Subject: Relay for our cabinet interface modules

Hello,

We build interface modules for control cabinets and machines, and need a miniature power relay for them: 24 V DC on the coil, either way round, and one changeover contact for 10 A at 250 V AC. We use 2,000,000 a year and can pay about 0.80 euro each.

The board is fixed: 1.6 mm thick with 1.3 mm holes. The two coil pins are 7.5 mm apart. The contact pins lie 16.5 mm (normally closed), 20 mm (common) and 23.5 mm (normally open) from the coil pins' line, in the same two rows. Seen from above with the coil pins on the left, common is in the far row and the other two are in the near row. Relays stand side by side at 13 mm. We keep 3.5 mm free beyond the outermost pin centres at each end, and 26 mm above the board.

Mains must stay away from our electronics: 8 mm between coil side and contact side, through air and over surfaces, and 6 kV impulse. We will have it approved to IEC 61810-1.

With the coil at 20 °C it must pull in at 18 V, let go by 2.4 V, and draw no more than 0.7 W at 24 V. It may stay energised for weeks. Cabinets run from -40 to +70 °C. We expect 10 million operations without load.

The modules are wave soldered, not washed, and flux must not get inside. Fitters push the relay home on the board with a thumb, up to 50 N. Service staff want to see whether it has pulled in without opening anything.

Regards,
Purchasing, interface modules

## Design

**What the board and the mains leave us**

The pins span 23.5 mm and the free strips add 7 mm, so the body may be 30.5 mm long, just under 13 mm wide and 26 mm high. I take 29 x 12.4 x 25 mm on 0.3 mm stand-offs. Four cases size the inside: pull-in at 18 V, release at 2.4 V, 10 A through the contact, and 8 mm of insulation in a body this small.

**Fitting a coil beside a mains contact**

1. *The coil stands upright at one end, the contacts at the other.* Lying lengthwise, the magnet takes about 21 mm (bobbin 16.55, pole 1, foot and rivet 1.8, armature and stroke 1.8). Of the longest body's 28.4 mm inside, 7.3 mm would remain. The three contact plates alone take 7.5 mm at the given pin pitch, before any barrier.

2. *A plastic card carries the motion across.* A blade fixed to the armature would save the card, but would bring mains onto the iron and need a flexible 10 A lead. Even so, the armature's arm comes within little more than 4 mm of the normally closed (NC) carrier. A moulded barrier, 0.8 mm thick at its top, therefore stands between them. A rib of the cover overlaps it by 4.9 mm, which lengthens the way over the top.

3. *The card closes its own hole.* The barrier's window is 2.3 x 1.7 mm for a 1.9 x 1.1 mm stem. A 7.7 mm wide shield on the card covers it, and a shroud stands round the arm's end.

**A magnet for 0.7 W**

4. *Winding.* 5,700 turns of 0.056 mm wire have 940 ohm: 24²/940 = 0.61 W, and 5,700 x 24/940 = 145 ampere-turns. The 9.6 mm flanges nearly fill the cover's width. The magnet has no permanent magnet, so polarity doesn't matter.

5. *Iron.* The core is 4 mm thick with a 6.5 mm pole, which spreads the flux over the working gap. Yoke and armature are 1.2 mm steel. All three are annealed; I estimate that hard iron would pull in only at about 20 V.

6. *The armature rocks on the yoke's edge.* A hinge pin would add a piece, two bearings and an air gap, against the price aim. Two horns locate the armature and a bronze spring holds it down. It turns 5 degrees: 6.4 x sin 5° = 0.56 mm at the pole.

7. *It rests on plastic.* If the hanging arm rested on the yoke, that closed iron gap would hold it against the pole's pull. A pad under the cover stops the armature's tip instead, and the arm stays 0.67 mm off the yoke.

8. *Release.* A 0.05 mm pip and 13 µm of nickel, 10 of them on the armature, keep iron off iron. It must be high-phosphorus chemical nickel: electroplated nickel is magnetic and would leave the iron pip no gap.

**A blade that carries 10 A and still bends**

9. *Blade.* It is phosphor bronze, 0.12 x 8.2 mm. At 0.2 mm it would be (0.2/0.12)³ = 4.6 times as stiff, while I estimate the magnet's reserve at 18 V as only 1.3 times the load where NC opens. Width gives the section back: 0.74 mm² beside the contact.

10. *Contact force.* The blade is kinked 6.5 degrees further than it sits, about 1.0 mm at the contact. Its stiffness there is 0.19 N/mm, so it presses on NC with 0.19 N. On the normally open (NO) side I estimate 0.23 N, with 1.1 N on the card.

11. *Travel.* The card moves 6.8 x sin 5° = 0.59 mm. The first 0.24 mm are free, so the magnet gains pull before it meets the blade. The rest opens NC, crosses the 0.4 mm gap and leaves about 0.15 mm of overtravel at the contact.

12. *Set by bending, not by tolerance.* Half a dozen pieces add up to that 0.15 mm. Holding each to hundredths would break the price aim, so the soft copper carriers are bent at their free tops on each relay.

13. *Silver only where it works.* The fixed contacts are copper rivets with 0.4 mm of silver-nickel on a 1.2 mm head. Solid silver-nickel would triple the costly part of the head.

**How 2,000,000 a year are made**

- Base, bobbin and card: injection moulded in flame-retardant PBT with 30% glass. Slots and walls open along the pull. The base needs a slide for the card's window, the bobbin two for its winding space.
- Base gate: under the barrier, where sealant covers a vestige of up to 0.5 mm. On an end face it would foul the cover, 0.05 mm away.
- Cover: clear polycarbonate, injection moulded, 1.05 mm walls with 0.5 degree draft, gated in a dish on top.
- Core: cold headed from C10C wire, annealed and nickel plated.
- Yoke and armature: DC01 strip from progressive dies, annealed and plated. The armature's bend is coined because it sets the stroke.
- Hinge spring and blade: stamped and bent phosphor bronze.
- Carriers and common terminal: blanked 0.5 mm copper, tinned on the pins only. Shoulders set their height and barbs hold them.
- Coil pins: blanked brass, tinned, with a post that is folded up after winding.
- Bought: contact rivets, enamelled wire and cold-curing epoxy.

**Order of assembly**

1. Rivet the contacts into carriers and blade; laser weld the blade to the common terminal.
2. Press the coil pins into the bobbin with their posts outward. Wind, wrap, dip solder, then fold the posts up.
3. Slide the yoke to the bobbin, pass the core through and rivet it. Lay on the armature, hook in the spring and rivet the yoke's stud over its foot.
4. Press the NC carrier, common terminal and NO carrier into the base. Push the card through the barrier until its nose sits in the blade.
5. Press the magnet in. Set gap and overtravel.
6. Blow out dust and snap on the cover. Turn over, pour and cure the epoxy, test and mark.

**Brief against design**

| Target | Verdict |
|---|---|
| Room on the board | Met: 12.4 mm wide, 25.3 mm above the board, 3.2 and 2.3 mm beyond the pin centres |
| Pins and holes | Met: coil pins 7.5 mm apart, contact pins at 16.5, 20 and 23.5 mm; 1.0 x 0.5 mm pins, 1.12 mm across corners in 1.3 mm holes; 3.5 mm long, 1.9 mm through the board |
| Coil at most 0.7 W, either polarity | Met: 0.61 W at 20 °C, 0.68 W with 10% less resistance |
| Pull-in at 18 V, release by 2.4 V | To be tested; pull-in estimated at 15 V with annealed iron |
| 10 A at 250 V AC | To be tested |
| 8 mm, 6 kV, IEC 61810-1 | To be tested; shortest path estimated at 8.2 mm with all play taken up, 8.07 mm with scatter |
| 10 million operations | To be tested |
| -40 to +70 °C, continuous duty | To be tested |
| Flux kept out | To be tested; epoxy closes the underside |
| 50 N thumb push | To be tested; the stand-offs see 50/(4 x 0.95 mm²) = 13 MPa |
| State visible | To be tested; the armature's tip moves 0.9 mm under a clear cover, but neighbours at 13 mm hide the long sides; if it can't be read from above, a moving flag must be added |
| 0.80 euro | Not costed; served by the pinless hinge, thin silver and setting by bending |

Weak spots that stay open:

- The blade carries 10/0.744 = 13 A/mm². I estimate a 15 K rise over its root, without the contact's own heat; this is the first thing to measure. If it runs too hot, the blade needs a spring alloy that conducts better.
- A hot coil needs more voltage: at 100 °C about 15 x 1.31 = 20 V. Restarting a hot relay at 18 V is not assured. The buyer must still say at what voltage it has to; 18 V would take thicker wire and at least 0.73 W at 24 V, so the 0.7 W limit would have to rise too.
- The magnet depends on the anneal, which needs a hydrogen furnace.
- The rest position follows the cover. An error of 0.15 mm there takes 0.15 x 6.8/9.6 = 0.11 mm of the 0.24 mm free travel.
- The spring's hook slides about 0.3 mm on the armature at each stroke; its wear is open.
- The cover's catches overlap by only 0.2 mm so that they strip from the mould. The epoxy does the lasting work.
- Pressed while standing on its pin tips instead of on a board, the relay may bend the NO pin from about 42 N, and a thumb gives 50 N. Either the carriers get a harder temper, or the buyer confirms that fitters push only with all pins in their holes; that answer isn't in yet.

design.py (build123d, millimetres) builds the pieces and their assembly, and ends with product, the parts list, where each made piece names the folder of its shop programs. Its other words: bodies: what moves as one, the first standing still; joins: how the copies of a body hold; joints: a tree, each at 0 in the pose drawn; stops: copies that meet at the end of a range; followers: pushed along until they touch; springs: their two ends; order: each copy with the way it comes from, and how far; show: about six seconds of the product at work; set: formed after fitting; flexes: a piece that bends as the hinge; bends: pressed aside as the other moves; part_of: the larger machine; in_place: wound, tied or threaded where it sits; yearly: how many are made in a year; spec: the ratings, loads, sizes and flows of such a product.

FILE: design.py
"""Miniature power relay: 24 V DC coil, one changeover contact for 10 A at 250 V AC."""
from math import cos, degrees, hypot, radians, sin, tan

from build123d import *

# Heights count from the cover's rim; the relay stands on its pins.

# Seen from above with the coil on the left, common is in the far row, NC and NO are in the near one
PIN_W, PIN_T, PIN_L, PIN_ROW, PITCH, COIL_TO_COM = 1.0, 0.5, 3.8, 3.75, 3.5, 20
COM_X = 8.7
NC_X, NO_X, COIL_PIN_X = COM_X - PITCH, COM_X + PITCH, COM_X - COIL_TO_COM
PINS = [(COIL_PIN_X, -PIN_ROW), (COIL_PIN_X, PIN_ROW), (NC_X, -PIN_ROW), (COM_X, PIN_ROW), (NO_X, -PIN_ROW)]
STANDOFF_D, STANDOFF_H, STANDOFFS = 1.2, 0.3, [(x, y) for x in (-9, 10.5) for y in (-4.2, 4.2)]  # flux and gas escape under the rim

# Cover
LENGTH, WIDTH, HEIGHT, EDGE_R, DRAFT = 29, 12.4, 25, 0.4, 0.5
SKIN, DEEP_RIB_T = 1.05, 1.2
POST = 0.9  # filled inside corners, which land on the base
SHORT_RIB_T, SHORT_RIB_X, SHORT_RIB_Z, DEEP_RIB_X, DEEP_RIB_Z = 0.7, -4.5, 23.3, 3.8, 16.6
DISH_D, DISH_DEPTH, LENS_D, LENS_H, GATE_D, GATE_H = 3.7, 0.25, 4.2, 0.4, 0.9, 0.2
VENT_AT, VENT_D, VENT_DEPTH = (12.9, 4.5), 1.5, 0.2
REST_D, REST_ARM = 1, 9.6  # the armature rests on a pad under the top, so far from its hinge; to an iron stop it would cling
CATCH_X, CATCH_L, CATCH_H = 1.2, 3, 0.25  # a nose inside each long wall snaps under the base until the sealant has cured

# Base
WALL, RIM_Z, BLOCK_Z, DIP_Z, DIP_W = 0.8, 3.8, 8.9, 6.3, 3.4
POCKET_X, POCKET_Z, BARRIER_X, BARRIER_Z = -3.8, 21, 3, 21.5
PLAY, PIN_PLAY, LEAD_IN = 0.05, 0.1, 0.15  # a side
BARB, BARB_L, BARB_Z, YOKE_BARB_Z = 0.15, 0.6, 3.7, 9.3  # the barbs of the pressed parts bite into the plastic
SEAL_Z, FLOOR_Z, FLOOR_TOP = 0.3, 1, 1.9
SEAT_Z, CHEEK_Y, PARTITION_Z, RIB_T, END_WALL_Z = 10.8, 3.4, 4.6, 1, 2.8
CONE_DEPTH, CONE_ANGLE = 0.3, 20  # sealant pockets round the pins, and the coil pins' lead-in
VESTIGE_X, VESTIGE_D, VESTIGE_H = BARRIER_X - WALL / 2, 1.2, 0.5  # the most that the gate leaves under the barrier; the sealant covers it

# Magnet: with annealed iron it pulls in at 15 V, at 18 V has 1.3 times the springs' load or more, and lets go above 2.4 V
IRON, BEND_R, IRON_CORNER = 1.2, 1, 0.6
COIL_X, HINGE_X, HINGE_Z, STROKE = -8.2, -1.8, 21.5, 5  # the armature rocks on the yoke's outer edge, 0.56 at the pole
BOBBIN_Z, COIL_D, FLANGE_D, FLANGE_T, FLANGE_DRAFT = 3.9, 9.4, 9.6, 1, 1
LAY = 0.3  # the turns are drawn as one rippled ring with both leads on its outside
WRAP_X, WRAP_Z, WRAP_D, WRAP_H, LEAD_D = -12.7, 8, 0.9, 1.8, 0.15  # the winding's ends on their square posts
POST_R, TANG_W, TANG_L, TANG_BARB = 0.4, 0.6, 1.7, (0.08, 0.2)  # a coil pin's fold; its tang, with small barbs halfway up
BOSS_H, CRUSH_R, CRUSH = 0.9, 0.1, 0.03  # the tang's boss under the flange, and a crush rib that grips it across the strip
CORE_D, TUBE_D, POLE_D, POLE_T, TAIL_D, RIVET_D, RIVET_H = 4, 5.8, 6.5, 1, 2.2, 3.2, 0.6
YOKE_W, HORN_W, HORN_H = 8, 1.2, 1.2
FOOT_W, FOOT_CLIP = 6.6, 1.9
ARMATURE_W, ARMATURE_L, CLIP, NOTCH_L, KNEE_W, WINDOW_W, WINDOW_BACK = 9, 10.4, 2.2, 1.55, 7, 3, 0.3
PIP_D, PIP_H = 1.2, 0.05  # keeps a residual gap at the pole, so that the armature does not stick
NECK_W, ARM_W, ARM_END, SILL_Z, TUCK = 5.4, 4.8, 13.4, 20.2, 2  # at rest the hanging arm leans to the yoke

# Hinge spring: 0.2 N on the armature's sill at rest, 0.5 N pulled in
SPRING_W, SPRING_T, SPRING_R, SPRING_ANGLE, TONGUE_L = 2.6, 0.2, 0.6, 145, 1.1
SPRING_FOOT, PRELOAD, SPRING_FREE = 6.8, 0.1, 2  # the hook reaches into the sill, and is bent some degrees further
PAD_W, PAD_L, PAD_H = 1.8, 3, 0.22  # its embossed foot
STUD_D, STUD_Z, STAKE_D, STAKE_H = 1.3, 9, 1.8, 0.15  # a stud of the yoke is riveted over that foot

# Card: it rides on the base's rail, or upside down on the armature's end, and its nose in the blade keeps it level
SHIELD_W, SHIELD_TOP = 7.7, 20.4
CARD_Z, CARD_PLAY, STEM_W, STEM_T, STEM_PLAY = 14.7, 0.1, 1.9, 1.1, (0.2, 0.3)  # the stem passes the barrier without rubbing
NOSE_D, NOSE_L, TOE_L, TOE_PLAY = 0.8, 1.2, 1, 0.15
FREE_TRAVEL = 0.24  # the armature gains pull over this much of the card's way before it meets the blade
SHIELD_DIP, BEAD_H, BEAD_R = (3.6, 1), 0.3, 0.45  # room for the spring's hook; the bead that the armature pushes
DIP_DEPTH, SHROUD_TOP = 0.5, 17.5  # a web stays in front of the hook, and a shroud stands round the armature's end

# Contact set: 0.19 N on NC, 0.23 N on NO after 0.15 of overtravel; the card then carries 1.1 N.
# Before the cover goes on, overtravel and gap are set by bending the two carriers at their free tops, and the return force by bending the hook.
PLATE_W, PLATE_TOP, CORNER_R, CONTACT_Z, EMBOSS_D = 8.5, 23.3, 0.3, 19.5, 3.4
BLADE_W, BLADE_T, BLADE_R, BLADE_LEAN, BLADE_CLIP, ROOT_Z, BLADE_TOP = 8.2, 0.12, 2, 1, (2.8, 2), 6.8, 23.5
LAP_W, LAP = 7.2, 2  # the blade's lap on the terminal
# Kinked at this height, so many degrees further than it sits, the preloaded blade has no bow where the card meets it
KINK_Z, BLADE_FREE = 10.6, 6.5
CONTACT_GAP, HEAD_D, HEAD_H, DOME, SHANK_D, UPSET_D, UPSET_H = 0.4, 3, 1.2, 0.2, 2, 2.8, 0.4
RIVET_PLAY = 0.1  # a tail is this much thinner than its hole until it is set
NC_WINDOW = 6, 4.4  # the card passes the NC carrier without touching it


def arm_x(z):
    """The outer face of the armature's hanging arm, at rest."""
    return KNEE_X + BEND_R + IRON - (KNEE_Z - z) * tan(radians(TUCK))


# Sizes that follow from those
SLOPE = tan(radians(DRAFT))
YOKE_X, SEAT_W = HINGE_X - IRON, YOKE_W - 2 * BARB
YOKE_Z, CORE_Y = BOBBIN_Z + BEND_R, COIL_X - YOKE_X + BEND_R  # where the upright starts; the core, counted from the bend
BOBBIN_H = HINGE_Z - PIP_H - POLE_T - BOBBIN_Z
WRAPS = [(WRAP_X - COIL_X, y) for y in (-PIN_ROW, PIN_ROW)]
SLOT_L, SLOT_W = TANG_W + PLAY, PIN_T + PLAY
BOSS_Z, BOSS_L, BOSS_W = BOBBIN_Z - BOSS_H, 2 * (COIL_PIN_X - WRAP_X) - PIN_T, SLOT_W + 2 * WALL
PIP_Y = COIL_X - HINGE_X  # the armature's bend starts on the yoke's edge, where its ears bear on the horns
KNEE_X, KNEE_Z = HINGE_X - BEND_R * sin(radians(STROKE)), HINGE_Z - BEND_R * cos(radians(STROKE))  # the centre of that bend
ARM_Z = KNEE_Z - (BEND_R + IRON) * sin(radians(TUCK))  # where the hanging arm starts
SPRING_X = HINGE_X + PAD_H
STUD_BLANK_D = STUD_D - RIVET_PLAY
STUD_H = (SPRING_T * STUD_D ** 2 + STAKE_H * STAKE_D ** 2) / STUD_BLANK_D ** 2  # before it is riveted
HOOK_REACH = arm_x(SILL_Z) - SPRING_X - SPRING_T - SPRING_R
HOOK_Z = SILL_Z - (HOOK_REACH * cos(radians(SPRING_ANGLE)) + SPRING_R + PRELOAD) / sin(radians(SPRING_ANGLE))
CARD_X, CARD_TRAVEL = arm_x(CARD_Z) + BEAD_H, (HINGE_Z - CARD_Z) * sin(radians(STROKE))
SHIELD_Z, TOE_Z = SEAT_Z + CARD_PLAY, ARM_END - TOE_PLAY
BLADE_X, LEAN = COM_X - PIN_T / 2, tan(radians(BLADE_LEAN))
CARD_L = BLADE_X - BLADE_T - (CARD_Z - KINK_Z) * LEAN - FREE_TRAVEL - CARD_X
CONTACT_X = BLADE_X - BLADE_T / 2 - (CONTACT_Z - KINK_Z) * LEAN
NC_FACE = CONTACT_X - BLADE_T / 2 - 2 * HEAD_H  # the embosses that carry the fixed contacts
NO_FACE = CONTACT_X + BLADE_T / 2 + 2 * HEAD_H + CONTACT_GAP
NC_EMBOSS, NO_EMBOSS = NC_FACE - NC_X - PIN_T / 2, NO_X - PIN_T / 2 - NO_FACE
BLADE_HOLES = [(CONTACT_Z - KINK_Z, SHANK_D), (CARD_Z - KINK_Z, NOSE_D + 2 * CARD_PLAY)]
BLADE_SWING = degrees(CONTACT_GAP / (CONTACT_Z - ROOT_Z))
UP, CUT = (Align.CENTER, Align.CENTER, Align.MIN), Mode.SUBTRACT


def both_sides(half):
    """An outline from its right half, listed from the bottom up. A corner is (x, y) or (x, y, radius)."""
    return half + [(-x, *rest) for x, *rest in reversed(half)]


def pin_tail(x):
    """The pointed pin under a terminal, from left to right."""
    left, right, point = x - PIN_W / 2, x + PIN_W / 2, 0.25
    return [(left, 2 * point - PIN_L), (left + point, -PIN_L), (right - point, -PIN_L), (right, 2 * point - PIN_L)]


def barb(x, back, side=1, way=1, height=BARB, length=BARB_L):
    """A barb on the edge at x, from the bottom up. Its part is pressed in downward (1) or upward (-1)."""
    return [(x, back - way * length), (x + side * height, back), (x, back)][::way]


def terminal_outline(top, side):
    """A plate with a barb on each edge, and a pin below, flush with its right (1) or left (-1) edge."""
    edge = PLATE_W / 2
    corners = [(-edge, FLOOR_TOP, CORNER_R), (PIN_ROW - PIN_W / 2, FLOOR_TOP), *pin_tail(PIN_ROW),
               *both_sides([*barb(edge, BARB_Z), (edge, top, CORNER_R)])]
    return [(side * x, *rest) for x, *rest in corners[::side]]


def coil_pin_outline(post):
    """Pin, shoulders and barbed tang; the post branches off to the left, below the boss."""
    edge, heel = TANG_W / 2, POST_RIGHT + POST_R + PIN_PLAY
    tang = both_sides([(edge, BOSS_Z), *barb(edge, BOSS_Z + TANG_L / 2, 1, -1, *TANG_BARB), (edge, BOSS_Z + TANG_L)])
    return [*pin_tail(0), (PIN_W / 2, BOSS_Z), *tang, (heel, BOSS_Z), (heel, BRANCH_Z), *post, (-PIN_W / 2, BRANCH_Z - PIN_T, POST_R / 2)]


# Outlines of the flat stampings
NC_CARRIER, NO_CARRIER, COMMON = terminal_outline(PLATE_TOP, -1), terminal_outline(PLATE_TOP, 1), terminal_outline(ROOT_Z, 1)
BRANCH_Z, POST_LEFT, POST_RIGHT = BOSS_Z - POST_R, WRAP_X - COIL_PIN_X - PIN_T / 2, WRAP_X - COIL_PIN_X + PIN_T / 2
COIL_PIN = coil_pin_outline([(POST_RIGHT, BRANCH_Z, POST_R), (POST_RIGHT, WRAP_Z), (POST_LEFT, WRAP_Z), (POST_LEFT, BRANCH_Z - PIN_T, POST_R + PIN_T)])

# The bent stampings: half outlines of both legs, each from its end of the bend; thickness, inside radius, angle
YOKE = ([(FOOT_W / 2 - FOOT_CLIP, CORE_Y - FOOT_W / 2, IRON_CORNER), (FOOT_W / 2, CORE_Y - FOOT_W / 2 + FOOT_CLIP, IRON_CORNER), (FOOT_W / 2, 0)],
        [(FOOT_W / 2, 0), (FOOT_W / 2, IRON, IRON_CORNER), (SEAT_W / 2, 2 * IRON, IRON_CORNER), *barb(SEAT_W / 2, YOKE_BARB_Z - YOKE_Z),
         (SEAT_W / 2, SEAT_Z - YOKE_Z), (YOKE_W / 2, SEAT_Z - YOKE_Z + IRON), (YOKE_W / 2, HINGE_Z - YOKE_Z + HORN_H, CORNER_R),
         (YOKE_W / 2 - HORN_W, HINGE_Z - YOKE_Z + HORN_H, CORNER_R), (YOKE_W / 2 - HORN_W, HINGE_Z - YOKE_Z)], IRON, BEND_R, 90)
ARMATURE = ([(ARMATURE_W / 2 - CLIP, -ARMATURE_L, CORNER_R), (ARMATURE_W / 2, CLIP - ARMATURE_L, CORNER_R),
             (ARMATURE_W / 2, -NOTCH_L, CORNER_R), (NECK_W / 2, -NOTCH_L), (NECK_W / 2, 0)],
            [(KNEE_W / 2, 0), (KNEE_W / 2, IRON / 2, IRON_CORNER), (ARM_W / 2, 1.5 * IRON, IRON_CORNER), (ARM_W / 2, ARM_Z - ARM_END, IRON_CORNER)],
            IRON, BEND_R, 90 - STROKE + TUCK)
SPRING = ([(SPRING_W / 2, SPRING_FOOT - HOOK_Z, CORNER_R), (SPRING_W / 2, 0)],
          [(SPRING_W / 2, 0), (SPRING_W / 2, TONGUE_L, CORNER_R)], SPRING_T, SPRING_R, SPRING_ANGLE)
BLADE = ([(LAP_W / 2, ROOT_Z - LAP - KINK_Z, CORNER_R), (LAP_W / 2, DIP_Z - KINK_Z, CORNER_R), (BLADE_W / 2, ROOT_Z - KINK_Z, CORNER_R), (BLADE_W / 2, 0)],
         [(BLADE_W / 2, 0), (BLADE_W / 2, BLADE_TOP - KINK_Z - BLADE_CLIP[1], CORNER_R), (BLADE_W / 2 - BLADE_CLIP[0], BLADE_TOP - KINK_Z, CORNER_R)],
         BLADE_T, BLADE_R, BLADE_LEAN)


def outline(corners):
    with BuildSketch() as sketch:
        Polygon(*[corner[:2] for corner in corners], align=None)
        for x, y, *radius in corners:
            if radius:
                fillet(sketch.vertices().sort_by_distance((x, y, 0))[0], radius[0])
    return sketch.sketch


def leg_place(t, radius, angle):
    """The outer face of a leg that is folded up at y = 0."""
    return Pos(0, 0, radius + t) * Rot(angle, 0, 0) * Pos(0, 0, -radius - t)


def folded(flat_leg, bent_leg, t, radius, angle):
    """A strip with one bend."""
    with BuildPart() as strip:
        extrude(outline(both_sides(flat_leg)), t)
        with BuildSketch(Plane.XZ):
            Rectangle(2 * bent_leg[0][0], t, align=(Align.CENTER, Align.MIN))
        revolve(axis=Axis((0, 0, radius + t), (1, 0, 0)), revolution_arc=angle)
        extrude(leg_place(t, radius, angle) * outline(both_sides(bent_leg)), t)
    return strip.part


def drafted(x0, x1, width, z0, z1, y=0, draft=DRAFT):
    """A block that has these sizes at z0 and narrows toward z1."""
    with BuildPart() as block:
        with BuildSketch(Plane(((x0 + x1) / 2, y, z0), (1, 0, 0), (0, 0, z1 - z0))):
            Rectangle(x1 - x0, width)
        extrude(amount=abs(z1 - z0), taper=draft)
    return block.part


def room(z, less=0):
    """Half length and half width inside the cover at that height."""
    return LENGTH / 2 - SKIN - z * SLOPE - less, WIDTH / 2 - SKIN - z * SLOPE - less


def about_pin(x, y, z0, z1, more=0, draft=0):
    """A pin's section, larger by so much a side."""
    along, across = (PIN_W, PIN_T) if x == COIL_PIN_X else (PIN_T, PIN_W)
    return drafted(x - along / 2 - more, x + along / 2 + more, across + 2 * more, z0, z1, y, draft)


def pin_cone(x, y, mouth=FLOOR_Z, way=1):
    """A funnel in the floor round a pin."""
    return about_pin(x, y, mouth, mouth + way * CONE_DEPTH, PIN_PLAY + CONE_DEPTH * tan(radians(CONE_ANGLE)), CONE_ANGLE)


def pin_opening(x, y):
    """The conical pocket under the floor and the pin's way through it."""
    return pin_cone(x, y), about_pin(x, y, FLOOR_Z, FLOOR_TOP, PIN_PLAY)


def standoffs():
    with BuildPart() as feet, Locations([(*place, -STANDOFF_H) for place in STANDOFFS]):
        Cone(STANDOFF_D / 2 - PLAY, STANDOFF_D / 2, STANDOFF_H + FLOOR_Z, align=UP)
    return feet.part


def vestige():
    with BuildPart() as pip, Locations((VESTIGE_X, 0, FLOOR_Z - VESTIGE_H)):
        Cone(VESTIGE_D / 2, VESTIGE_D / 2 + PLAY, VESTIGE_H, align=UP)
    return pip.part


def catches():
    wall = room(FLOOR_Z)[1]
    with BuildPart() as noses:
        with BuildSketch(Plane.YZ.offset(CATCH_X)):
            Polygon((wall + PLAY, 0), (wall + PLAY, FLOOR_Z + PLAY), (wall - CATCH_H, FLOOR_Z - CATCH_H), align=None)
            mirror(about=Plane.YZ)
        extrude(amount=CATCH_L / 2, both=True)
    return noses.part


def groove(x0, x1, width, bottom, top):
    """A seat without draft, with a lead-in at its mouth."""
    half = (x1 - x0) / 2
    with BuildPart() as seat:
        with BuildSketch(Plane.XZ), Locations((x0 + half, 0)):
            add(outline(both_sides([(half, bottom), (half, top - 2 * LEAD_IN), (half + LEAD_IN, top), (half + LEAD_IN, top + LAP)])))
        extrude(amount=width / 2, both=True)
    return seat.part


def make_cover():
    ceiling = HEIGHT - SKIN
    with BuildPart() as cover:  # snaps over the base and is bonded by the sealant
        add(drafted(-LENGTH / 2, LENGTH / 2, WIDTH, 0, HEIGHT))
        fillet([edge for edge in cover.edges() if edge.center().Z > 1], EDGE_R)
        x, y = room(0)
        add(drafted(-x, x, 2 * y, 0, ceiling), mode=CUT)
        fillet(cover.edges().filter_by_position(Axis.Z, ceiling - PLAY, ceiling + PLAY), CORNER_R)
        x, y = room(ceiling)
        for side, foot in (-1, RIM_Z), (1, BLOCK_Z):  # corner posts
            with BuildSketch(Plane((0, 0, ceiling), (1, 0, 0), (0, 0, -1))):
                with Locations((side * x, y), (side * x, -y)):
                    RegularPolygon(POST, 4)
                Rectangle(2 * x + SKIN, 2 * y + SKIN, mode=Mode.INTERSECT)
            extrude(amount=ceiling - foot, taper=DRAFT)
        for x, t, foot in (SHORT_RIB_X, SHORT_RIB_T, SHORT_RIB_Z), (DEEP_RIB_X, DEEP_RIB_T, DEEP_RIB_Z):  # shock stop, insulating rib
            add(drafted(x - t / 2, x + t / 2, 2 * y + SKIN, ceiling, foot))
        add(catches())
        with Locations(Pos(HINGE_X, 0, HINGE_Z) * Rot(0, STROKE, 0) * Pos(-REST_ARM, 0, IRON)):  # rest pad, flat on the open armature
            Cone(REST_D / 2, REST_D / 2 + CORNER_R, SKIN, align=UP)
        with Locations((0, 0, ceiling - LENS_H)):  # the wall follows the gate's dish
            Cone(DISH_D / 2, LENS_D / 2, LENS_H, align=UP)
        with Locations((0, 0, HEIGHT - DISH_DEPTH)):
            Cone(DISH_D / 2 - DISH_DEPTH / 2, DISH_D / 2, DISH_DEPTH, align=UP, mode=CUT)
            Cone(GATE_D, GATE_D / 2, GATE_H, align=UP)
        with Locations((*VENT_AT, HEIGHT - VENT_DEPTH)):  # vent seat, moulded shut
            Cone(VENT_D / 2 - VENT_DEPTH / 2, VENT_D / 2, VENT_DEPTH, align=UP, mode=CUT)
    return cover.part

def make_base():
    with BuildPart() as base:
        x, y = room(FLOOR_Z, PLAY)
        add(drafted(-x, x, 2 * y, FLOOR_Z, BARRIER_Z))
        # steps: coil end, pocket, barrier, contact block with its dip
        add(drafted(-LENGTH, POCKET_X, LENGTH, BARRIER_Z, RIM_Z), mode=CUT)
        add(drafted(-LENGTH, BARRIER_X - WALL, LENGTH, BARRIER_Z, POCKET_Z), mode=CUT)
        add(drafted(BARRIER_X, LENGTH, LENGTH, BARRIER_Z, BLOCK_Z), mode=CUT)
        add(drafted(COM_X - DIP_W / 2, COM_X + DIP_W / 2, LENGTH, BLOCK_Z, DIP_Z), mode=CUT)
        # wells for the yoke's foot, the pocket and the contact set
        x, y = room(RIM_Z, PLAY + WALL)
        add(drafted(-x, POCKET_X - WALL / 2, 2 * y, RIM_Z, FLOOR_TOP), mode=CUT)
        add(drafted(-LENGTH, COIL_PIN_X, 2 * y - PLAY, RIM_Z, END_WALL_Z), mode=CUT)
        for row in -PIN_ROW, PIN_ROW:  # the coil's posts pass through notches in the low end wall
            add(drafted(-LENGTH, COIL_PIN_X, 2 * (y - PIN_ROW) - PLAY, RIM_Z, FLOOR_TOP, row), mode=CUT)
        # the bobbin's bosses fill notches in the rim, where a skin beside them would be too thin to mould
        add(drafted(-x, COIL_PIN_X + BOSS_L / 2 + PIN_PLAY, WIDTH, RIM_Z, END_WALL_Z), mode=CUT)
        add(drafted(COIL_X, BARRIER_X - WALL, 2 * room(BARRIER_Z, PLAY + WALL)[1], BARRIER_Z, FLOOR_TOP), mode=CUT)
        add(drafted(BARRIER_X + WALL / 4, room(BLOCK_Z, PLAY + WALL)[0], 2 * CHEEK_Y, BLOCK_Z, FLOOR_TOP), mode=CUT)
        # grooves for the yoke, a cross wall that clears the hinge spring, and a rib that the yoke's foot lands on
        behind = SPRING_X + SPRING_T + LEAD_IN
        add(drafted(POCKET_X, behind + WALL, YOKE_W + WALL, FLOOR_TOP, SEAT_Z))
        add(drafted(COIL_X, HINGE_X, 2 * CHEEK_Y, SEAT_Z, FLOOR_TOP), mode=CUT)
        add(groove(YOKE_X, HINGE_X, SEAT_W + PLAY, BOBBIN_Z - IRON, SEAT_Z), mode=CUT)
        add(groove(YOKE_X, behind, WINDOW_W, SPRING_FOOT - CORNER_R, SEAT_Z), mode=CUT)
        add(drafted(POCKET_X - RIB_T, POCKET_X + PLAY, YOKE_W + WALL, FLOOR_TOP, BOBBIN_Z - IRON))
        # rails under the card's shield and stem, and its way through the barrier
        add(drafted(HINGE_X + WALL, BARRIER_X, RIB_T, FLOOR_TOP, SEAT_Z))
        add(drafted(BARRIER_X - WALL, NC_X - WALL, RIB_T, FLOOR_TOP, CARD_Z - STEM_T / 2 - STEM_PLAY[1]))
        with Locations((BARRIER_X - WALL / 2, 0, CARD_Z)):
            Box(2 * WALL, STEM_W + 2 * STEM_PLAY[0], STEM_T + 2 * STEM_PLAY[1], mode=CUT)
        # grooves for the three terminals, room for the blade's lap, partitions
        for x, top in (NC_X, BLOCK_Z), (COM_X, DIP_Z), (NO_X, BLOCK_Z):
            add(groove(x - PIN_T / 2, x + PIN_T / 2, PLATE_W + PLAY, FLOOR_TOP, top), mode=CUT)
        add(drafted(COM_X - PITCH / 2 + RIB_T / 2, COM_X, LAP_W + 2 * LEAD_IN, DIP_Z, PARTITION_Z), mode=CUT)
        for x in COM_X - PITCH / 2, COM_X + PITCH / 2:
            add(drafted(x - RIB_T / 2, x + RIB_T / 2, 2 * CHEEK_Y + WALL, FLOOR_TOP, PARTITION_Z))
        for pin in PINS:
            add(pin_opening(*pin), mode=CUT)
        add([pin_cone(*pin, FLOOR_TOP, -1) for pin in PINS[:2]], mode=CUT)
        add([standoffs(), vestige()])
    return base.part


def make_sealant():
    with BuildPart() as resin:  # poured with the pins upward and cured cold; it bonds cover, base and all five pins
        x, y = room(SEAL_Z)
        add(drafted(-x, x, 2 * y, SEAL_Z, FLOOR_Z))
        for pin in PINS:
            add(pin_cone(*pin))
            add(about_pin(*pin, 0, FLOOR_TOP), mode=CUT)
        add([standoffs(), vestige(), catches()], mode=CUT)
    return resin.part


def winding_space():
    """The room between the bobbin's flanges, which opens toward both sides."""
    rim = FLANGE_T - LENGTH * tan(radians(FLANGE_DRAFT))
    with BuildPart() as space:
        with BuildSketch(Plane.YZ):
            Polygon((0, FLANGE_T), (LENGTH, rim), (LENGTH, BOBBIN_H - rim), (0, BOBBIN_H - FLANGE_T),
                    (-LENGTH, BOBBIN_H - rim), (-LENGTH, rim), align=None)
        extrude(amount=LENGTH, both=True)
        Cylinder(TUBE_D / 2, BOBBIN_H, align=UP, mode=CUT)
    return space.part


def make_bobbin():
    back, lug, bore = YOKE_X - COIL_X - PLAY, WRAP_X - COIL_X + PIN_T / 2, CORE_D / 2 + PLAY
    seat = Vector(COIL_PIN_X - COIL_X, PIN_ROW - PLAY / 2)
    with BuildPart() as bobbin:
        with BuildSketch():  # round at the free end, square against the pocket and the yoke
            Circle(FLANGE_D / 2)
            Rectangle(POCKET_X - COIL_X - 0.3, FLANGE_D, align=(Align.MIN, Align.CENTER))
            Rectangle(back, FOOT_W - 0.2, align=(Align.MIN, Align.CENTER))
        extrude(amount=BOBBIN_H)
        chamfer(bobbin.edges().group_by(Axis.X)[-1].sort_by(Axis.Z)[0], 0.6 * BEND_R)  # clears the yoke's bend
        with BuildSketch():  # lugs, which hold the coil pins; the posts fold up against their ends
            Rectangle(-lug, FLANGE_D, align=(Align.MAX, Align.CENTER))
        extrude(amount=FLANGE_T)
        with BuildSketch():  # bosses, with a full wall round each slot
            with Locations(seat):
                RectangleRounded(BOSS_L, BOSS_W, WALL)
            mirror(about=Plane.XZ)
        extrude(amount=-BOSS_H)
        with BuildSketch():  # slots; the rib presses the tang flat on the outer wall, which keeps the pin on line
            with Locations(seat):
                Rectangle(SLOT_L, SLOT_W)
            with Locations((seat.X, PIN_ROW - PIN_T / 2 + CRUSH - CRUSH_R)):
                Circle(CRUSH_R, mode=CUT)
            mirror(about=Plane.XZ)
        extrude(amount=FLANGE_T, both=True, mode=CUT)
        with BuildSketch(Plane.XY.offset(-BOSS_H)):  # a lead-in keeps the barbs off the mouth's edge
            with Locations(seat):
                Rectangle(SLOT_L + 2 * PLAY, SLOT_W + 2 * PLAY)
            mirror(about=Plane.XZ)
        extrude(amount=CONE_DEPTH, dir=(0, 0, 1), taper=CONE_ANGLE, mode=CUT)
        add(winding_space(), mode=CUT)
        with BuildSketch(Plane.XZ):  # the bore is drafted from both ends
            mouth = bore + BOBBIN_H / 2 * SLOPE
            Polygon((0, 0), (mouth, 0), (bore, BOBBIN_H / 2), (mouth, BOBBIN_H), (0, BOBBIN_H), align=None)
        revolve(mode=CUT)
    return bobbin.part


def make_winding():
    """5,700 turns of 0.056 wire: 940 ohm, 0.6 W at 24 V."""
    low, high, r = FLANGE_T, BOBBIN_H - FLANGE_T, COIL_D / 2
    steps = 2 * round((high - low) / LAY)
    with BuildPart() as winding:
        with BuildSketch(Plane.XZ):
            Polygon((TUBE_D / 2, low), *[(r - LAY / 8 * (1 - k % 2), low + (high - low) * k / steps) for k in range(steps + 1)], (TUBE_D / 2, high), align=None)
        revolve()
        for x, y in WRAPS:  # each end leads to a post, where it is wrapped and soldered
            wrap = Vector(x, y, WRAP_Z - BOBBIN_Z - WRAP_H - CORNER_R)
            with Locations(Plane(wrap + (0, 0, LAY), z_dir=(-x, -y, 0))):
                Cylinder(LEAD_D / 2, hypot(x, y) - r + LAY, align=UP)
            with Locations(wrap):
                Cylinder(WRAP_D / 2, WRAP_H, align=UP)
                Box(PIN_T, PIN_T, WRAP_H, align=UP, mode=CUT)
    return winding.part


def make_coil_pin():
    with BuildPart() as pin:  # the post points outward while the coil is wound, wrapped and dip soldered, and is then folded up
        extrude(outline(COIL_PIN), PIN_T)
    return pin.part


def make_core():
    with BuildPart() as core:
        Cylinder(CORE_D / 2, BOBBIN_H, align=UP)
        with Locations((0, 0, BOBBIN_H)):
            Cylinder(POLE_D / 2, POLE_T, align=UP)
        with Locations((0, 0, -IRON)):
            Cylinder(TAIL_D / 2, IRON, align=UP)
        with Locations((0, 0, -IRON - RIVET_H)):
            Cylinder(RIVET_D / 2, RIVET_H, align=UP)
        fillet([core.edges().filter_by(GeomType.CIRCLE).sort_by(Axis.Z)[end] for end in (0, -1)], 0.2)
    return core.part


def yoke_blank():
    with BuildPart() as yoke:
        add(folded(*YOKE))
        with Locations((0, CORE_Y, 0)):
            Cylinder(TAIL_D / 2, IRON, align=UP, mode=CUT)
        for z, mode in (0, Mode.ADD), (IRON, CUT):  # the stud is half sheared
            with Locations(leg_place(*YOKE[2:]) * Pos(0, STUD_Z - YOKE_Z, z - STUD_H)):
                Cylinder(STUD_BLANK_D / 2, STUD_H, align=UP, mode=mode)
    return yoke.part


def make_yoke():
    with BuildPart() as yoke:  # the stud is riveted orbitally, while a fork beside the coil backs the yoke
        add(yoke_blank())
        with Locations(leg_place(*YOKE[2:]) * Pos(0, STUD_Z - YOKE_Z) * Rot(180, 0, 0)):
            Cylinder(STUD_D / 2, STUD_H, align=UP, mode=CUT)
            Cylinder(STUD_D / 2, SPRING_T, align=UP)
            with Locations((0, 0, SPRING_T)):
                Cylinder(STAKE_D / 2, STAKE_H, align=UP)
    return yoke.part


def make_armature():
    window = [(WINDOW_W / 2, -WINDOW_BACK), (WINDOW_W / 2, 0)], [(WINDOW_W / 2, 0), (WINDOW_W / 2, ARM_Z - SILL_Z)]
    with BuildPart() as armature:
        add(folded(*ARMATURE))
        add(folded(*window, *ARMATURE[2:]), mode=CUT)  # the hinge spring hooks over its sill
        for z, mode in (IRON, Mode.ADD), (0, CUT):
            with Locations((0, PIP_Y, z)):
                Cylinder(PIP_D / 2, PIP_H, align=UP, mode=mode)
    return armature.part


def make_hinge_spring():
    with BuildPart() as spring:  # holds the armature on the yoke's edge, and opens it
        add(folded(*SPRING))
        for z, mode in (0, Mode.ADD), (SPRING_T, CUT):  # the pad keeps the leaf clear of the yoke
            add(drafted(-PAD_W / 2 - PAD_H, PAD_W / 2 + PAD_H, PAD_L + 2 * PAD_H, z, z - PAD_H, STUD_Z - HOOK_Z, 45), mode=mode)
        with Locations((0, STUD_Z - HOOK_Z, -PAD_H)):
            Cylinder(STUD_D / 2, SPRING_T, align=UP, mode=CUT)
    return spring.part


def make_card():
    with BuildPart() as card:  # the shield keeps the path from iron to contacts over 8 mm
        with BuildSketch() as shield:
            with Locations((0, SHIELD_Z - CARD_Z)):
                Rectangle(SHIELD_W, SHIELD_TOP - SHIELD_Z, align=(Align.CENTER, Align.MIN))
            fillet(shield.vertices(), CORNER_R)
        extrude(amount=WALL)
        with BuildSketch(), Locations((0, SHIELD_TOP - CARD_Z)):
            RectangleRounded(SHIELD_DIP[0], 2 * SHIELD_DIP[1], CORNER_R)
        extrude(amount=DIP_DEPTH, mode=CUT)
        add(drafted(-STEM_W / 2, STEM_W / 2, STEM_T, WALL, CARD_L))
        fillet(card.edges().group_by(Axis.Z)[-1].filter_by(Axis.X), CORNER_R)
        with BuildSketch(Plane.YZ), Locations((0, BEAD_R - BEAD_H)):
            Circle(BEAD_R)
        extrude(amount=ARM_W / 2, both=True)
        with BuildSketch(), Locations((0, -CARD_Z)):  # the shroud; its floor is the toe, which reaches under the armature's end
            side = SHIELD_W / 2
            add(outline(both_sides([(side, TOE_Z - WALL), (side, SHROUD_TOP), (side - WALL, SHROUD_TOP), (side - WALL, TOE_Z, CORNER_R)])))
        extrude(amount=TOE_L, dir=(0, 0, -1), taper=DRAFT)
        with Locations((0, 0, CARD_L - CORNER_R)):
            Cylinder(NOSE_D / 2, CORNER_R + NOSE_L, align=UP)
        chamfer(card.edges().group_by(Axis.Z)[-1], LEAD_IN)
    return card.part


def embossed(corners, height):
    """A carrier whose contact stands on a cone."""
    with BuildPart() as carrier:
        extrude(outline(corners), PIN_T)
        for z, mode in (PIN_T, Mode.ADD), (0, CUT):
            with Locations((0, CONTACT_Z, z)):
                Cone(EMBOSS_D / 2 + height, EMBOSS_D / 2, height, align=UP, mode=mode)
        with Locations((0, CONTACT_Z, height)):
            Cylinder(SHANK_D / 2, PIN_T, align=UP, mode=CUT)
    return carrier.part


def make_nc_carrier():
    with BuildPart() as carrier:
        add(embossed(NC_CARRIER, NC_EMBOSS))
        with BuildSketch(), Locations((0, CARD_Z)):
            RectangleRounded(*NC_WINDOW, CORNER_R)
        extrude(amount=PIN_T, mode=CUT)
    return carrier.part


def make_no_carrier():
    return embossed(NO_CARRIER, NO_EMBOSS)


def make_common_terminal():
    with BuildPart() as terminal:
        extrude(outline(COMMON), PIN_T)
    return terminal.part


def make_moving_blade():
    with BuildPart() as blade:
        add(folded(*BLADE))
        for y, d in BLADE_HOLES:  # for the contact and the card's nose
            with Locations(leg_place(*BLADE[2:]) * Pos(0, y)):
                Cylinder(d / 2, BLADE_T, align=UP, mode=CUT)
    return blade.part


def contact_head():
    with BuildPart() as head:  # of a stock contact rivet: copper, faced with 0.4 of silver-nickel
        with BuildSketch(Plane.XZ):
            with BuildLine():
                Polyline((0, HEAD_H), (0, 0), (HEAD_D / 2, 0), (HEAD_D / 2 - 0.1, HEAD_H - DOME))
                TangentArc((0, HEAD_H), (HEAD_D / 2 - 0.1, HEAD_H - DOME), tangent=(1, 0))
            make_face()
        revolve()
    return head.part


def make_fixed_contact():
    with BuildPart() as contact:
        add(contact_head())
        with Locations((0, 0, -PIN_T)):
            Cylinder(SHANK_D / 2, PIN_T, align=UP)
        with Locations((0, 0, -PIN_T - UPSET_H)):
            Cylinder(UPSET_D / 2, UPSET_H, align=UP)
    return contact.part


def make_moving_contact():
    with BuildPart() as contact:  # its head faces NO; its tail, also capped with silver-nickel, is coined into the NC face
        with Locations(Pos(0, 0, BLADE_T), Rot(180, 0, 0)):
            add(contact_head())
        Cylinder(SHANK_D / 2, BLADE_T, align=UP)
    return contact.part


def at(x, y, z):
    return [x, y, z + PIN_L]


def facing(way, x, z=0):
    """The place of an upright stamping whose face looks along +x (1) or -x (-1)."""
    return Plane(at(x, 0, z), (0, way, 0), (way, 0, 0)).location


if __name__ == "__main__":
    rim, coil, blade = Location(at(0, 0, 0)), Location(at(COIL_X, 0, BOBBIN_Z)), facing(-1, BLADE_X, KINK_Z)
    hinge = Location(at(HINGE_X, 0, HINGE_Z)) * Rot(0, STROKE, 0) * Pos(0, 0, IRON)
    coil_pin, fixed_contact = make_coil_pin(), make_fixed_contact()
    assembly = Compound(children=[
        rim * make_base(),  # Base-1
        rim * make_cover(),  # Cover-1
        rim * make_sealant(),  # Sealant-1
        coil * make_bobbin(),  # Bobbin-1
        coil * make_winding(),  # Winding-1
        coil * make_core(),  # Core-1
        *[Location(at(x, y + PIN_T / 2, 0), (90, 0, 0)) * coil_pin for x, y in PINS[:2]],  # Coil pin
        Location(at(YOKE_X - BEND_R, 0, BOBBIN_Z - IRON), (0, 0, -90)) * make_yoke(),  # Yoke-1
        hinge * Plane((0, 0, 0), (0, 1, 0), (0, 0, -1)).location * make_armature(),  # Armature-1
        facing(1, SPRING_X, HOOK_Z) * make_hinge_spring(),  # Hinge spring-1
        facing(1, CARD_X, CARD_Z) * make_card(),  # Card-1
        facing(1, NC_X - PIN_T / 2) * make_nc_carrier(),  # NC carrier-1
        facing(-1, NO_X + PIN_T / 2) * make_no_carrier(),  # NO carrier-1
        facing(1, BLADE_X) * make_common_terminal(),  # Common terminal-1
        blade * make_moving_blade(),  # Moving blade-1
        blade * leg_place(*BLADE[2:]) * Pos(0, CONTACT_Z - KINK_Z) * make_moving_contact(),  # Moving contact-1
        facing(1, NC_FACE, CONTACT_Z) * fixed_contact,  # Fixed contact-1
        facing(-1, NO_FACE, CONTACT_Z) * fixed_contact,  # Fixed contact-2
    ])


def made(folder, material, finish, **more):
    return {"folder": folder, "material": material, "finish": finish, **more}


def put(copies, way, travel):
    return {"put": copies.split(", "), "from": way, "travel": travel}


ABOVE, BELOW, LEFT, RIGHT = [0, 0, 1], [0, 0, -1], [-1, 0, 0], [1, 0, 0]
product = {
    "name": "Miniature power relay, 24 V DC, 10 A changeover",
    "yearly": 2000000,
    "part_of": "circuit board",

    "pieces": {
        "Base": made("base", "PBT-GF30 V0", "#d8dee2 plastic"),
        "Cover": made("cover", "PC", "#0a6cb4 clear plastic"),
        "Bobbin": made("bobbin", "PBT-GF30 V0", "#d8dee2 plastic"),
        "Card": made("card", "PBT-GF30 V0", "white plastic"),
        "Core": made("core", "cold-heading steel C10C", "nickel", set=True),
        "Yoke": made("yoke", "steel DC01", "nickel", set=True),
        "Armature": made("armature", "steel DC01", "nickel"),
        "Hinge spring": made("hinge_spring", "phosphor bronze", "phosphor bronze", flexible=True),
        "Coil pin": made("coil_pin", "brass C260", "tin", set=True),
        "NC carrier": made("nc_carrier", "copper", "copper"),
        "NO carrier": made("no_carrier", "copper", "copper"),
        "Common terminal": made("common_terminal", "copper", "copper"),
        "Moving blade": made("moving_blade", "phosphor bronze", "phosphor bronze", flexible=True),
        "Moving contact": {"bought": "trimetal contact rivet AgNi10/Cu/AgNi10, head 3 x 1.2, shank 2", "material": "silver-nickel on copper", "finish": "silver", "grams": 0.14, "set": True},
        "Fixed contact": {"bought": "bimetal contact rivet AgNi10/Cu, head 3 x 1.2, shank 2", "material": "silver-nickel on copper", "finish": "silver", "grams": 0.1, "set": True},
        "Winding": {"bought": "enamelled copper wire 0.056 mm, 5700 turns, 24 V 0.6 W", "material": "copper", "finish": "copper", "grams": 3.1},
        "Sealant": {"bought": "two-part cold-curing epoxy resin, one dose", "material": "epoxy", "finish": "#9aa4aa plastic", "grams": 0.25},
    },
    "bodies": {"frame": ["Base-1"], "armature": ["Armature-1"], "card": ["Card-1"], "blade": ["Moving blade-1", "Moving contact-1"]},
    "joins": [
        ["Coil pin-1", "Bobbin-1", "press"], ["Coil pin-2", "Bobbin-1", "press"], ["Winding-1", "Bobbin-1", "linked"],
        ["Winding-1", "Coil pin-1", "solder"], ["Winding-1", "Coil pin-2", "solder"], ["Core-1", "Yoke-1", "stake"],
        ["Fixed contact-1", "NC carrier-1", "stake"], ["Fixed contact-2", "NO carrier-1", "stake"],
        ["Moving contact-1", "Moving blade-1", "stake"],
        ["Moving blade-1", "Common terminal-1", "weld"],  # a row of laser spots across the lap
        *[[copy, "Base-1", "press"] for copy in ("Yoke-1", "NC carrier-1", "Common terminal-1", "NO carrier-1")],
        ["Yoke-1", "Hinge spring-1", "stake"], ["Cover-1", "Base-1", "snap"],
        ["Sealant-1", "Base-1", "glue"], ["Sealant-1", "Cover-1", "glue"],  # it bonds the five pins as well
    ],
    "joints": [
        # the coil's field drives it, and the hinge spring keeps it on the yoke's edge: there is no pin
        {"name": "pull-in", "type": "hinge", "on": "frame", "moves": "armature", "at": at(HINGE_X, 0, HINGE_Z), "axis": [0, -1, 0], "range": [0, STROKE]},
        {"name": "card", "type": "slide", "on": "frame", "moves": "card", "at": at(BARRIER_X, 0, CARD_Z), "axis": RIGHT, "range": [0, CARD_TRAVEL]},
        # the blade bends along its length; once NO is closed, the card's last 0.08 bows it
        {"name": "blade", "type": "hinge", "on": "frame", "moves": "blade", "at": at(BLADE_X, 0, ROOT_Z), "axis": [0, 1, 0], "range": [0, BLADE_SWING], "flexes": "Moving blade-1"},
    ],
    "stops": [
        {"joint": "pull-in", "at": 0, "between": ["Armature-1", "Cover-1"]},
        {"joint": "pull-in", "at": STROKE, "between": ["Armature-1", "Core-1"]},
        {"joint": "blade", "at": 0, "between": ["Moving contact-1", "Fixed contact-1"]},
        {"joint": "blade", "at": BLADE_SWING, "between": ["Moving contact-1", "Fixed contact-2"]},
    ],
    "followers": [
        # the blade pushes the card back only until NC closes; from there the card lies free between blade and armature
        {"joint": "card", "between": ["Card-1", "Armature-1"], "toward": -1},
        {"joint": "blade", "between": ["Moving blade-1", "Card-1"], "toward": -1},
    ],
    "bends": [["Hinge spring-1", "Armature-1"], ["Moving blade-1", "Card-1"]],
    "springs": [
        {"copy": "Hinge spring-1", "from": ["frame", at(SPRING_X, 0, STUD_Z + STAKE_D / 2)], "to": ["armature", at(arm_x(SILL_Z), 0, SILL_Z)]},
        {"copy": "Moving blade-1", "from": ["frame", at(BLADE_X, 0, ROOT_Z)], "to": ["card", at(CARD_X + CARD_L, 0, CARD_Z)]},
    ],
    "order": [
        # the coil's posts are folded up once it is wound and soldered; the yoke's stud is riveted before the magnet is moved
        {"group": "magnet", "steps": [
            {"put": ["Bobbin-1"]}, put("Coil pin-1, Coil pin-2", BELOW, 6), {"put": ["Winding-1"], "in_place": "wound"},
            put("Yoke-1", RIGHT, 12), put("Core-1", ABOVE, 22), put("Armature-1", ABOVE, 10), put("Hinge spring-1", ABOVE, 17)]},
        {"group": "NC", "steps": [{"put": ["NC carrier-1"]}, put("Fixed contact-1", RIGHT, 4)]},
        {"group": "NO", "steps": [{"put": ["NO carrier-1"]}, put("Fixed contact-2", LEFT, 4)]},
        {"group": "common", "steps": [{"put": ["Moving blade-1"]}, put("Moving contact-1", RIGHT, 5), put("Common terminal-1", RIGHT, 3)]},
        # a finger holds the preloaded blade off the NC contact while it goes in
        {"put": ["Base-1"]}, put("@NC", ABOVE, 26), put("@common", ABOVE, 28), put("@NO", ABOVE, 28), put("Card-1", LEFT, 14),
        put("@magnet", ABOVE, 28), put("Cover-1", ABOVE, 26),
        {"put": ["Sealant-1"], "in_place": "poured"},
    ],
    "show": [{"move": {"pull-in": angle}, "seconds": 1} for angle in (STROKE, 0) * 3],
    # volts and watts are the coil's; the contact switches a circuit of its own, 10 A at 250 V AC, fused on the board
    "spec": {"size": [LENGTH, WIDTH, HEIGHT + PIN_L], "grams": 16, "volts": 24, "watts": 0.6,
             "loads": [{"on": "Cover-1", "newtons": 50, "way": BELOW, "at": at(0, 0, HEIGHT)}]},  # a thumb pushes it home
}
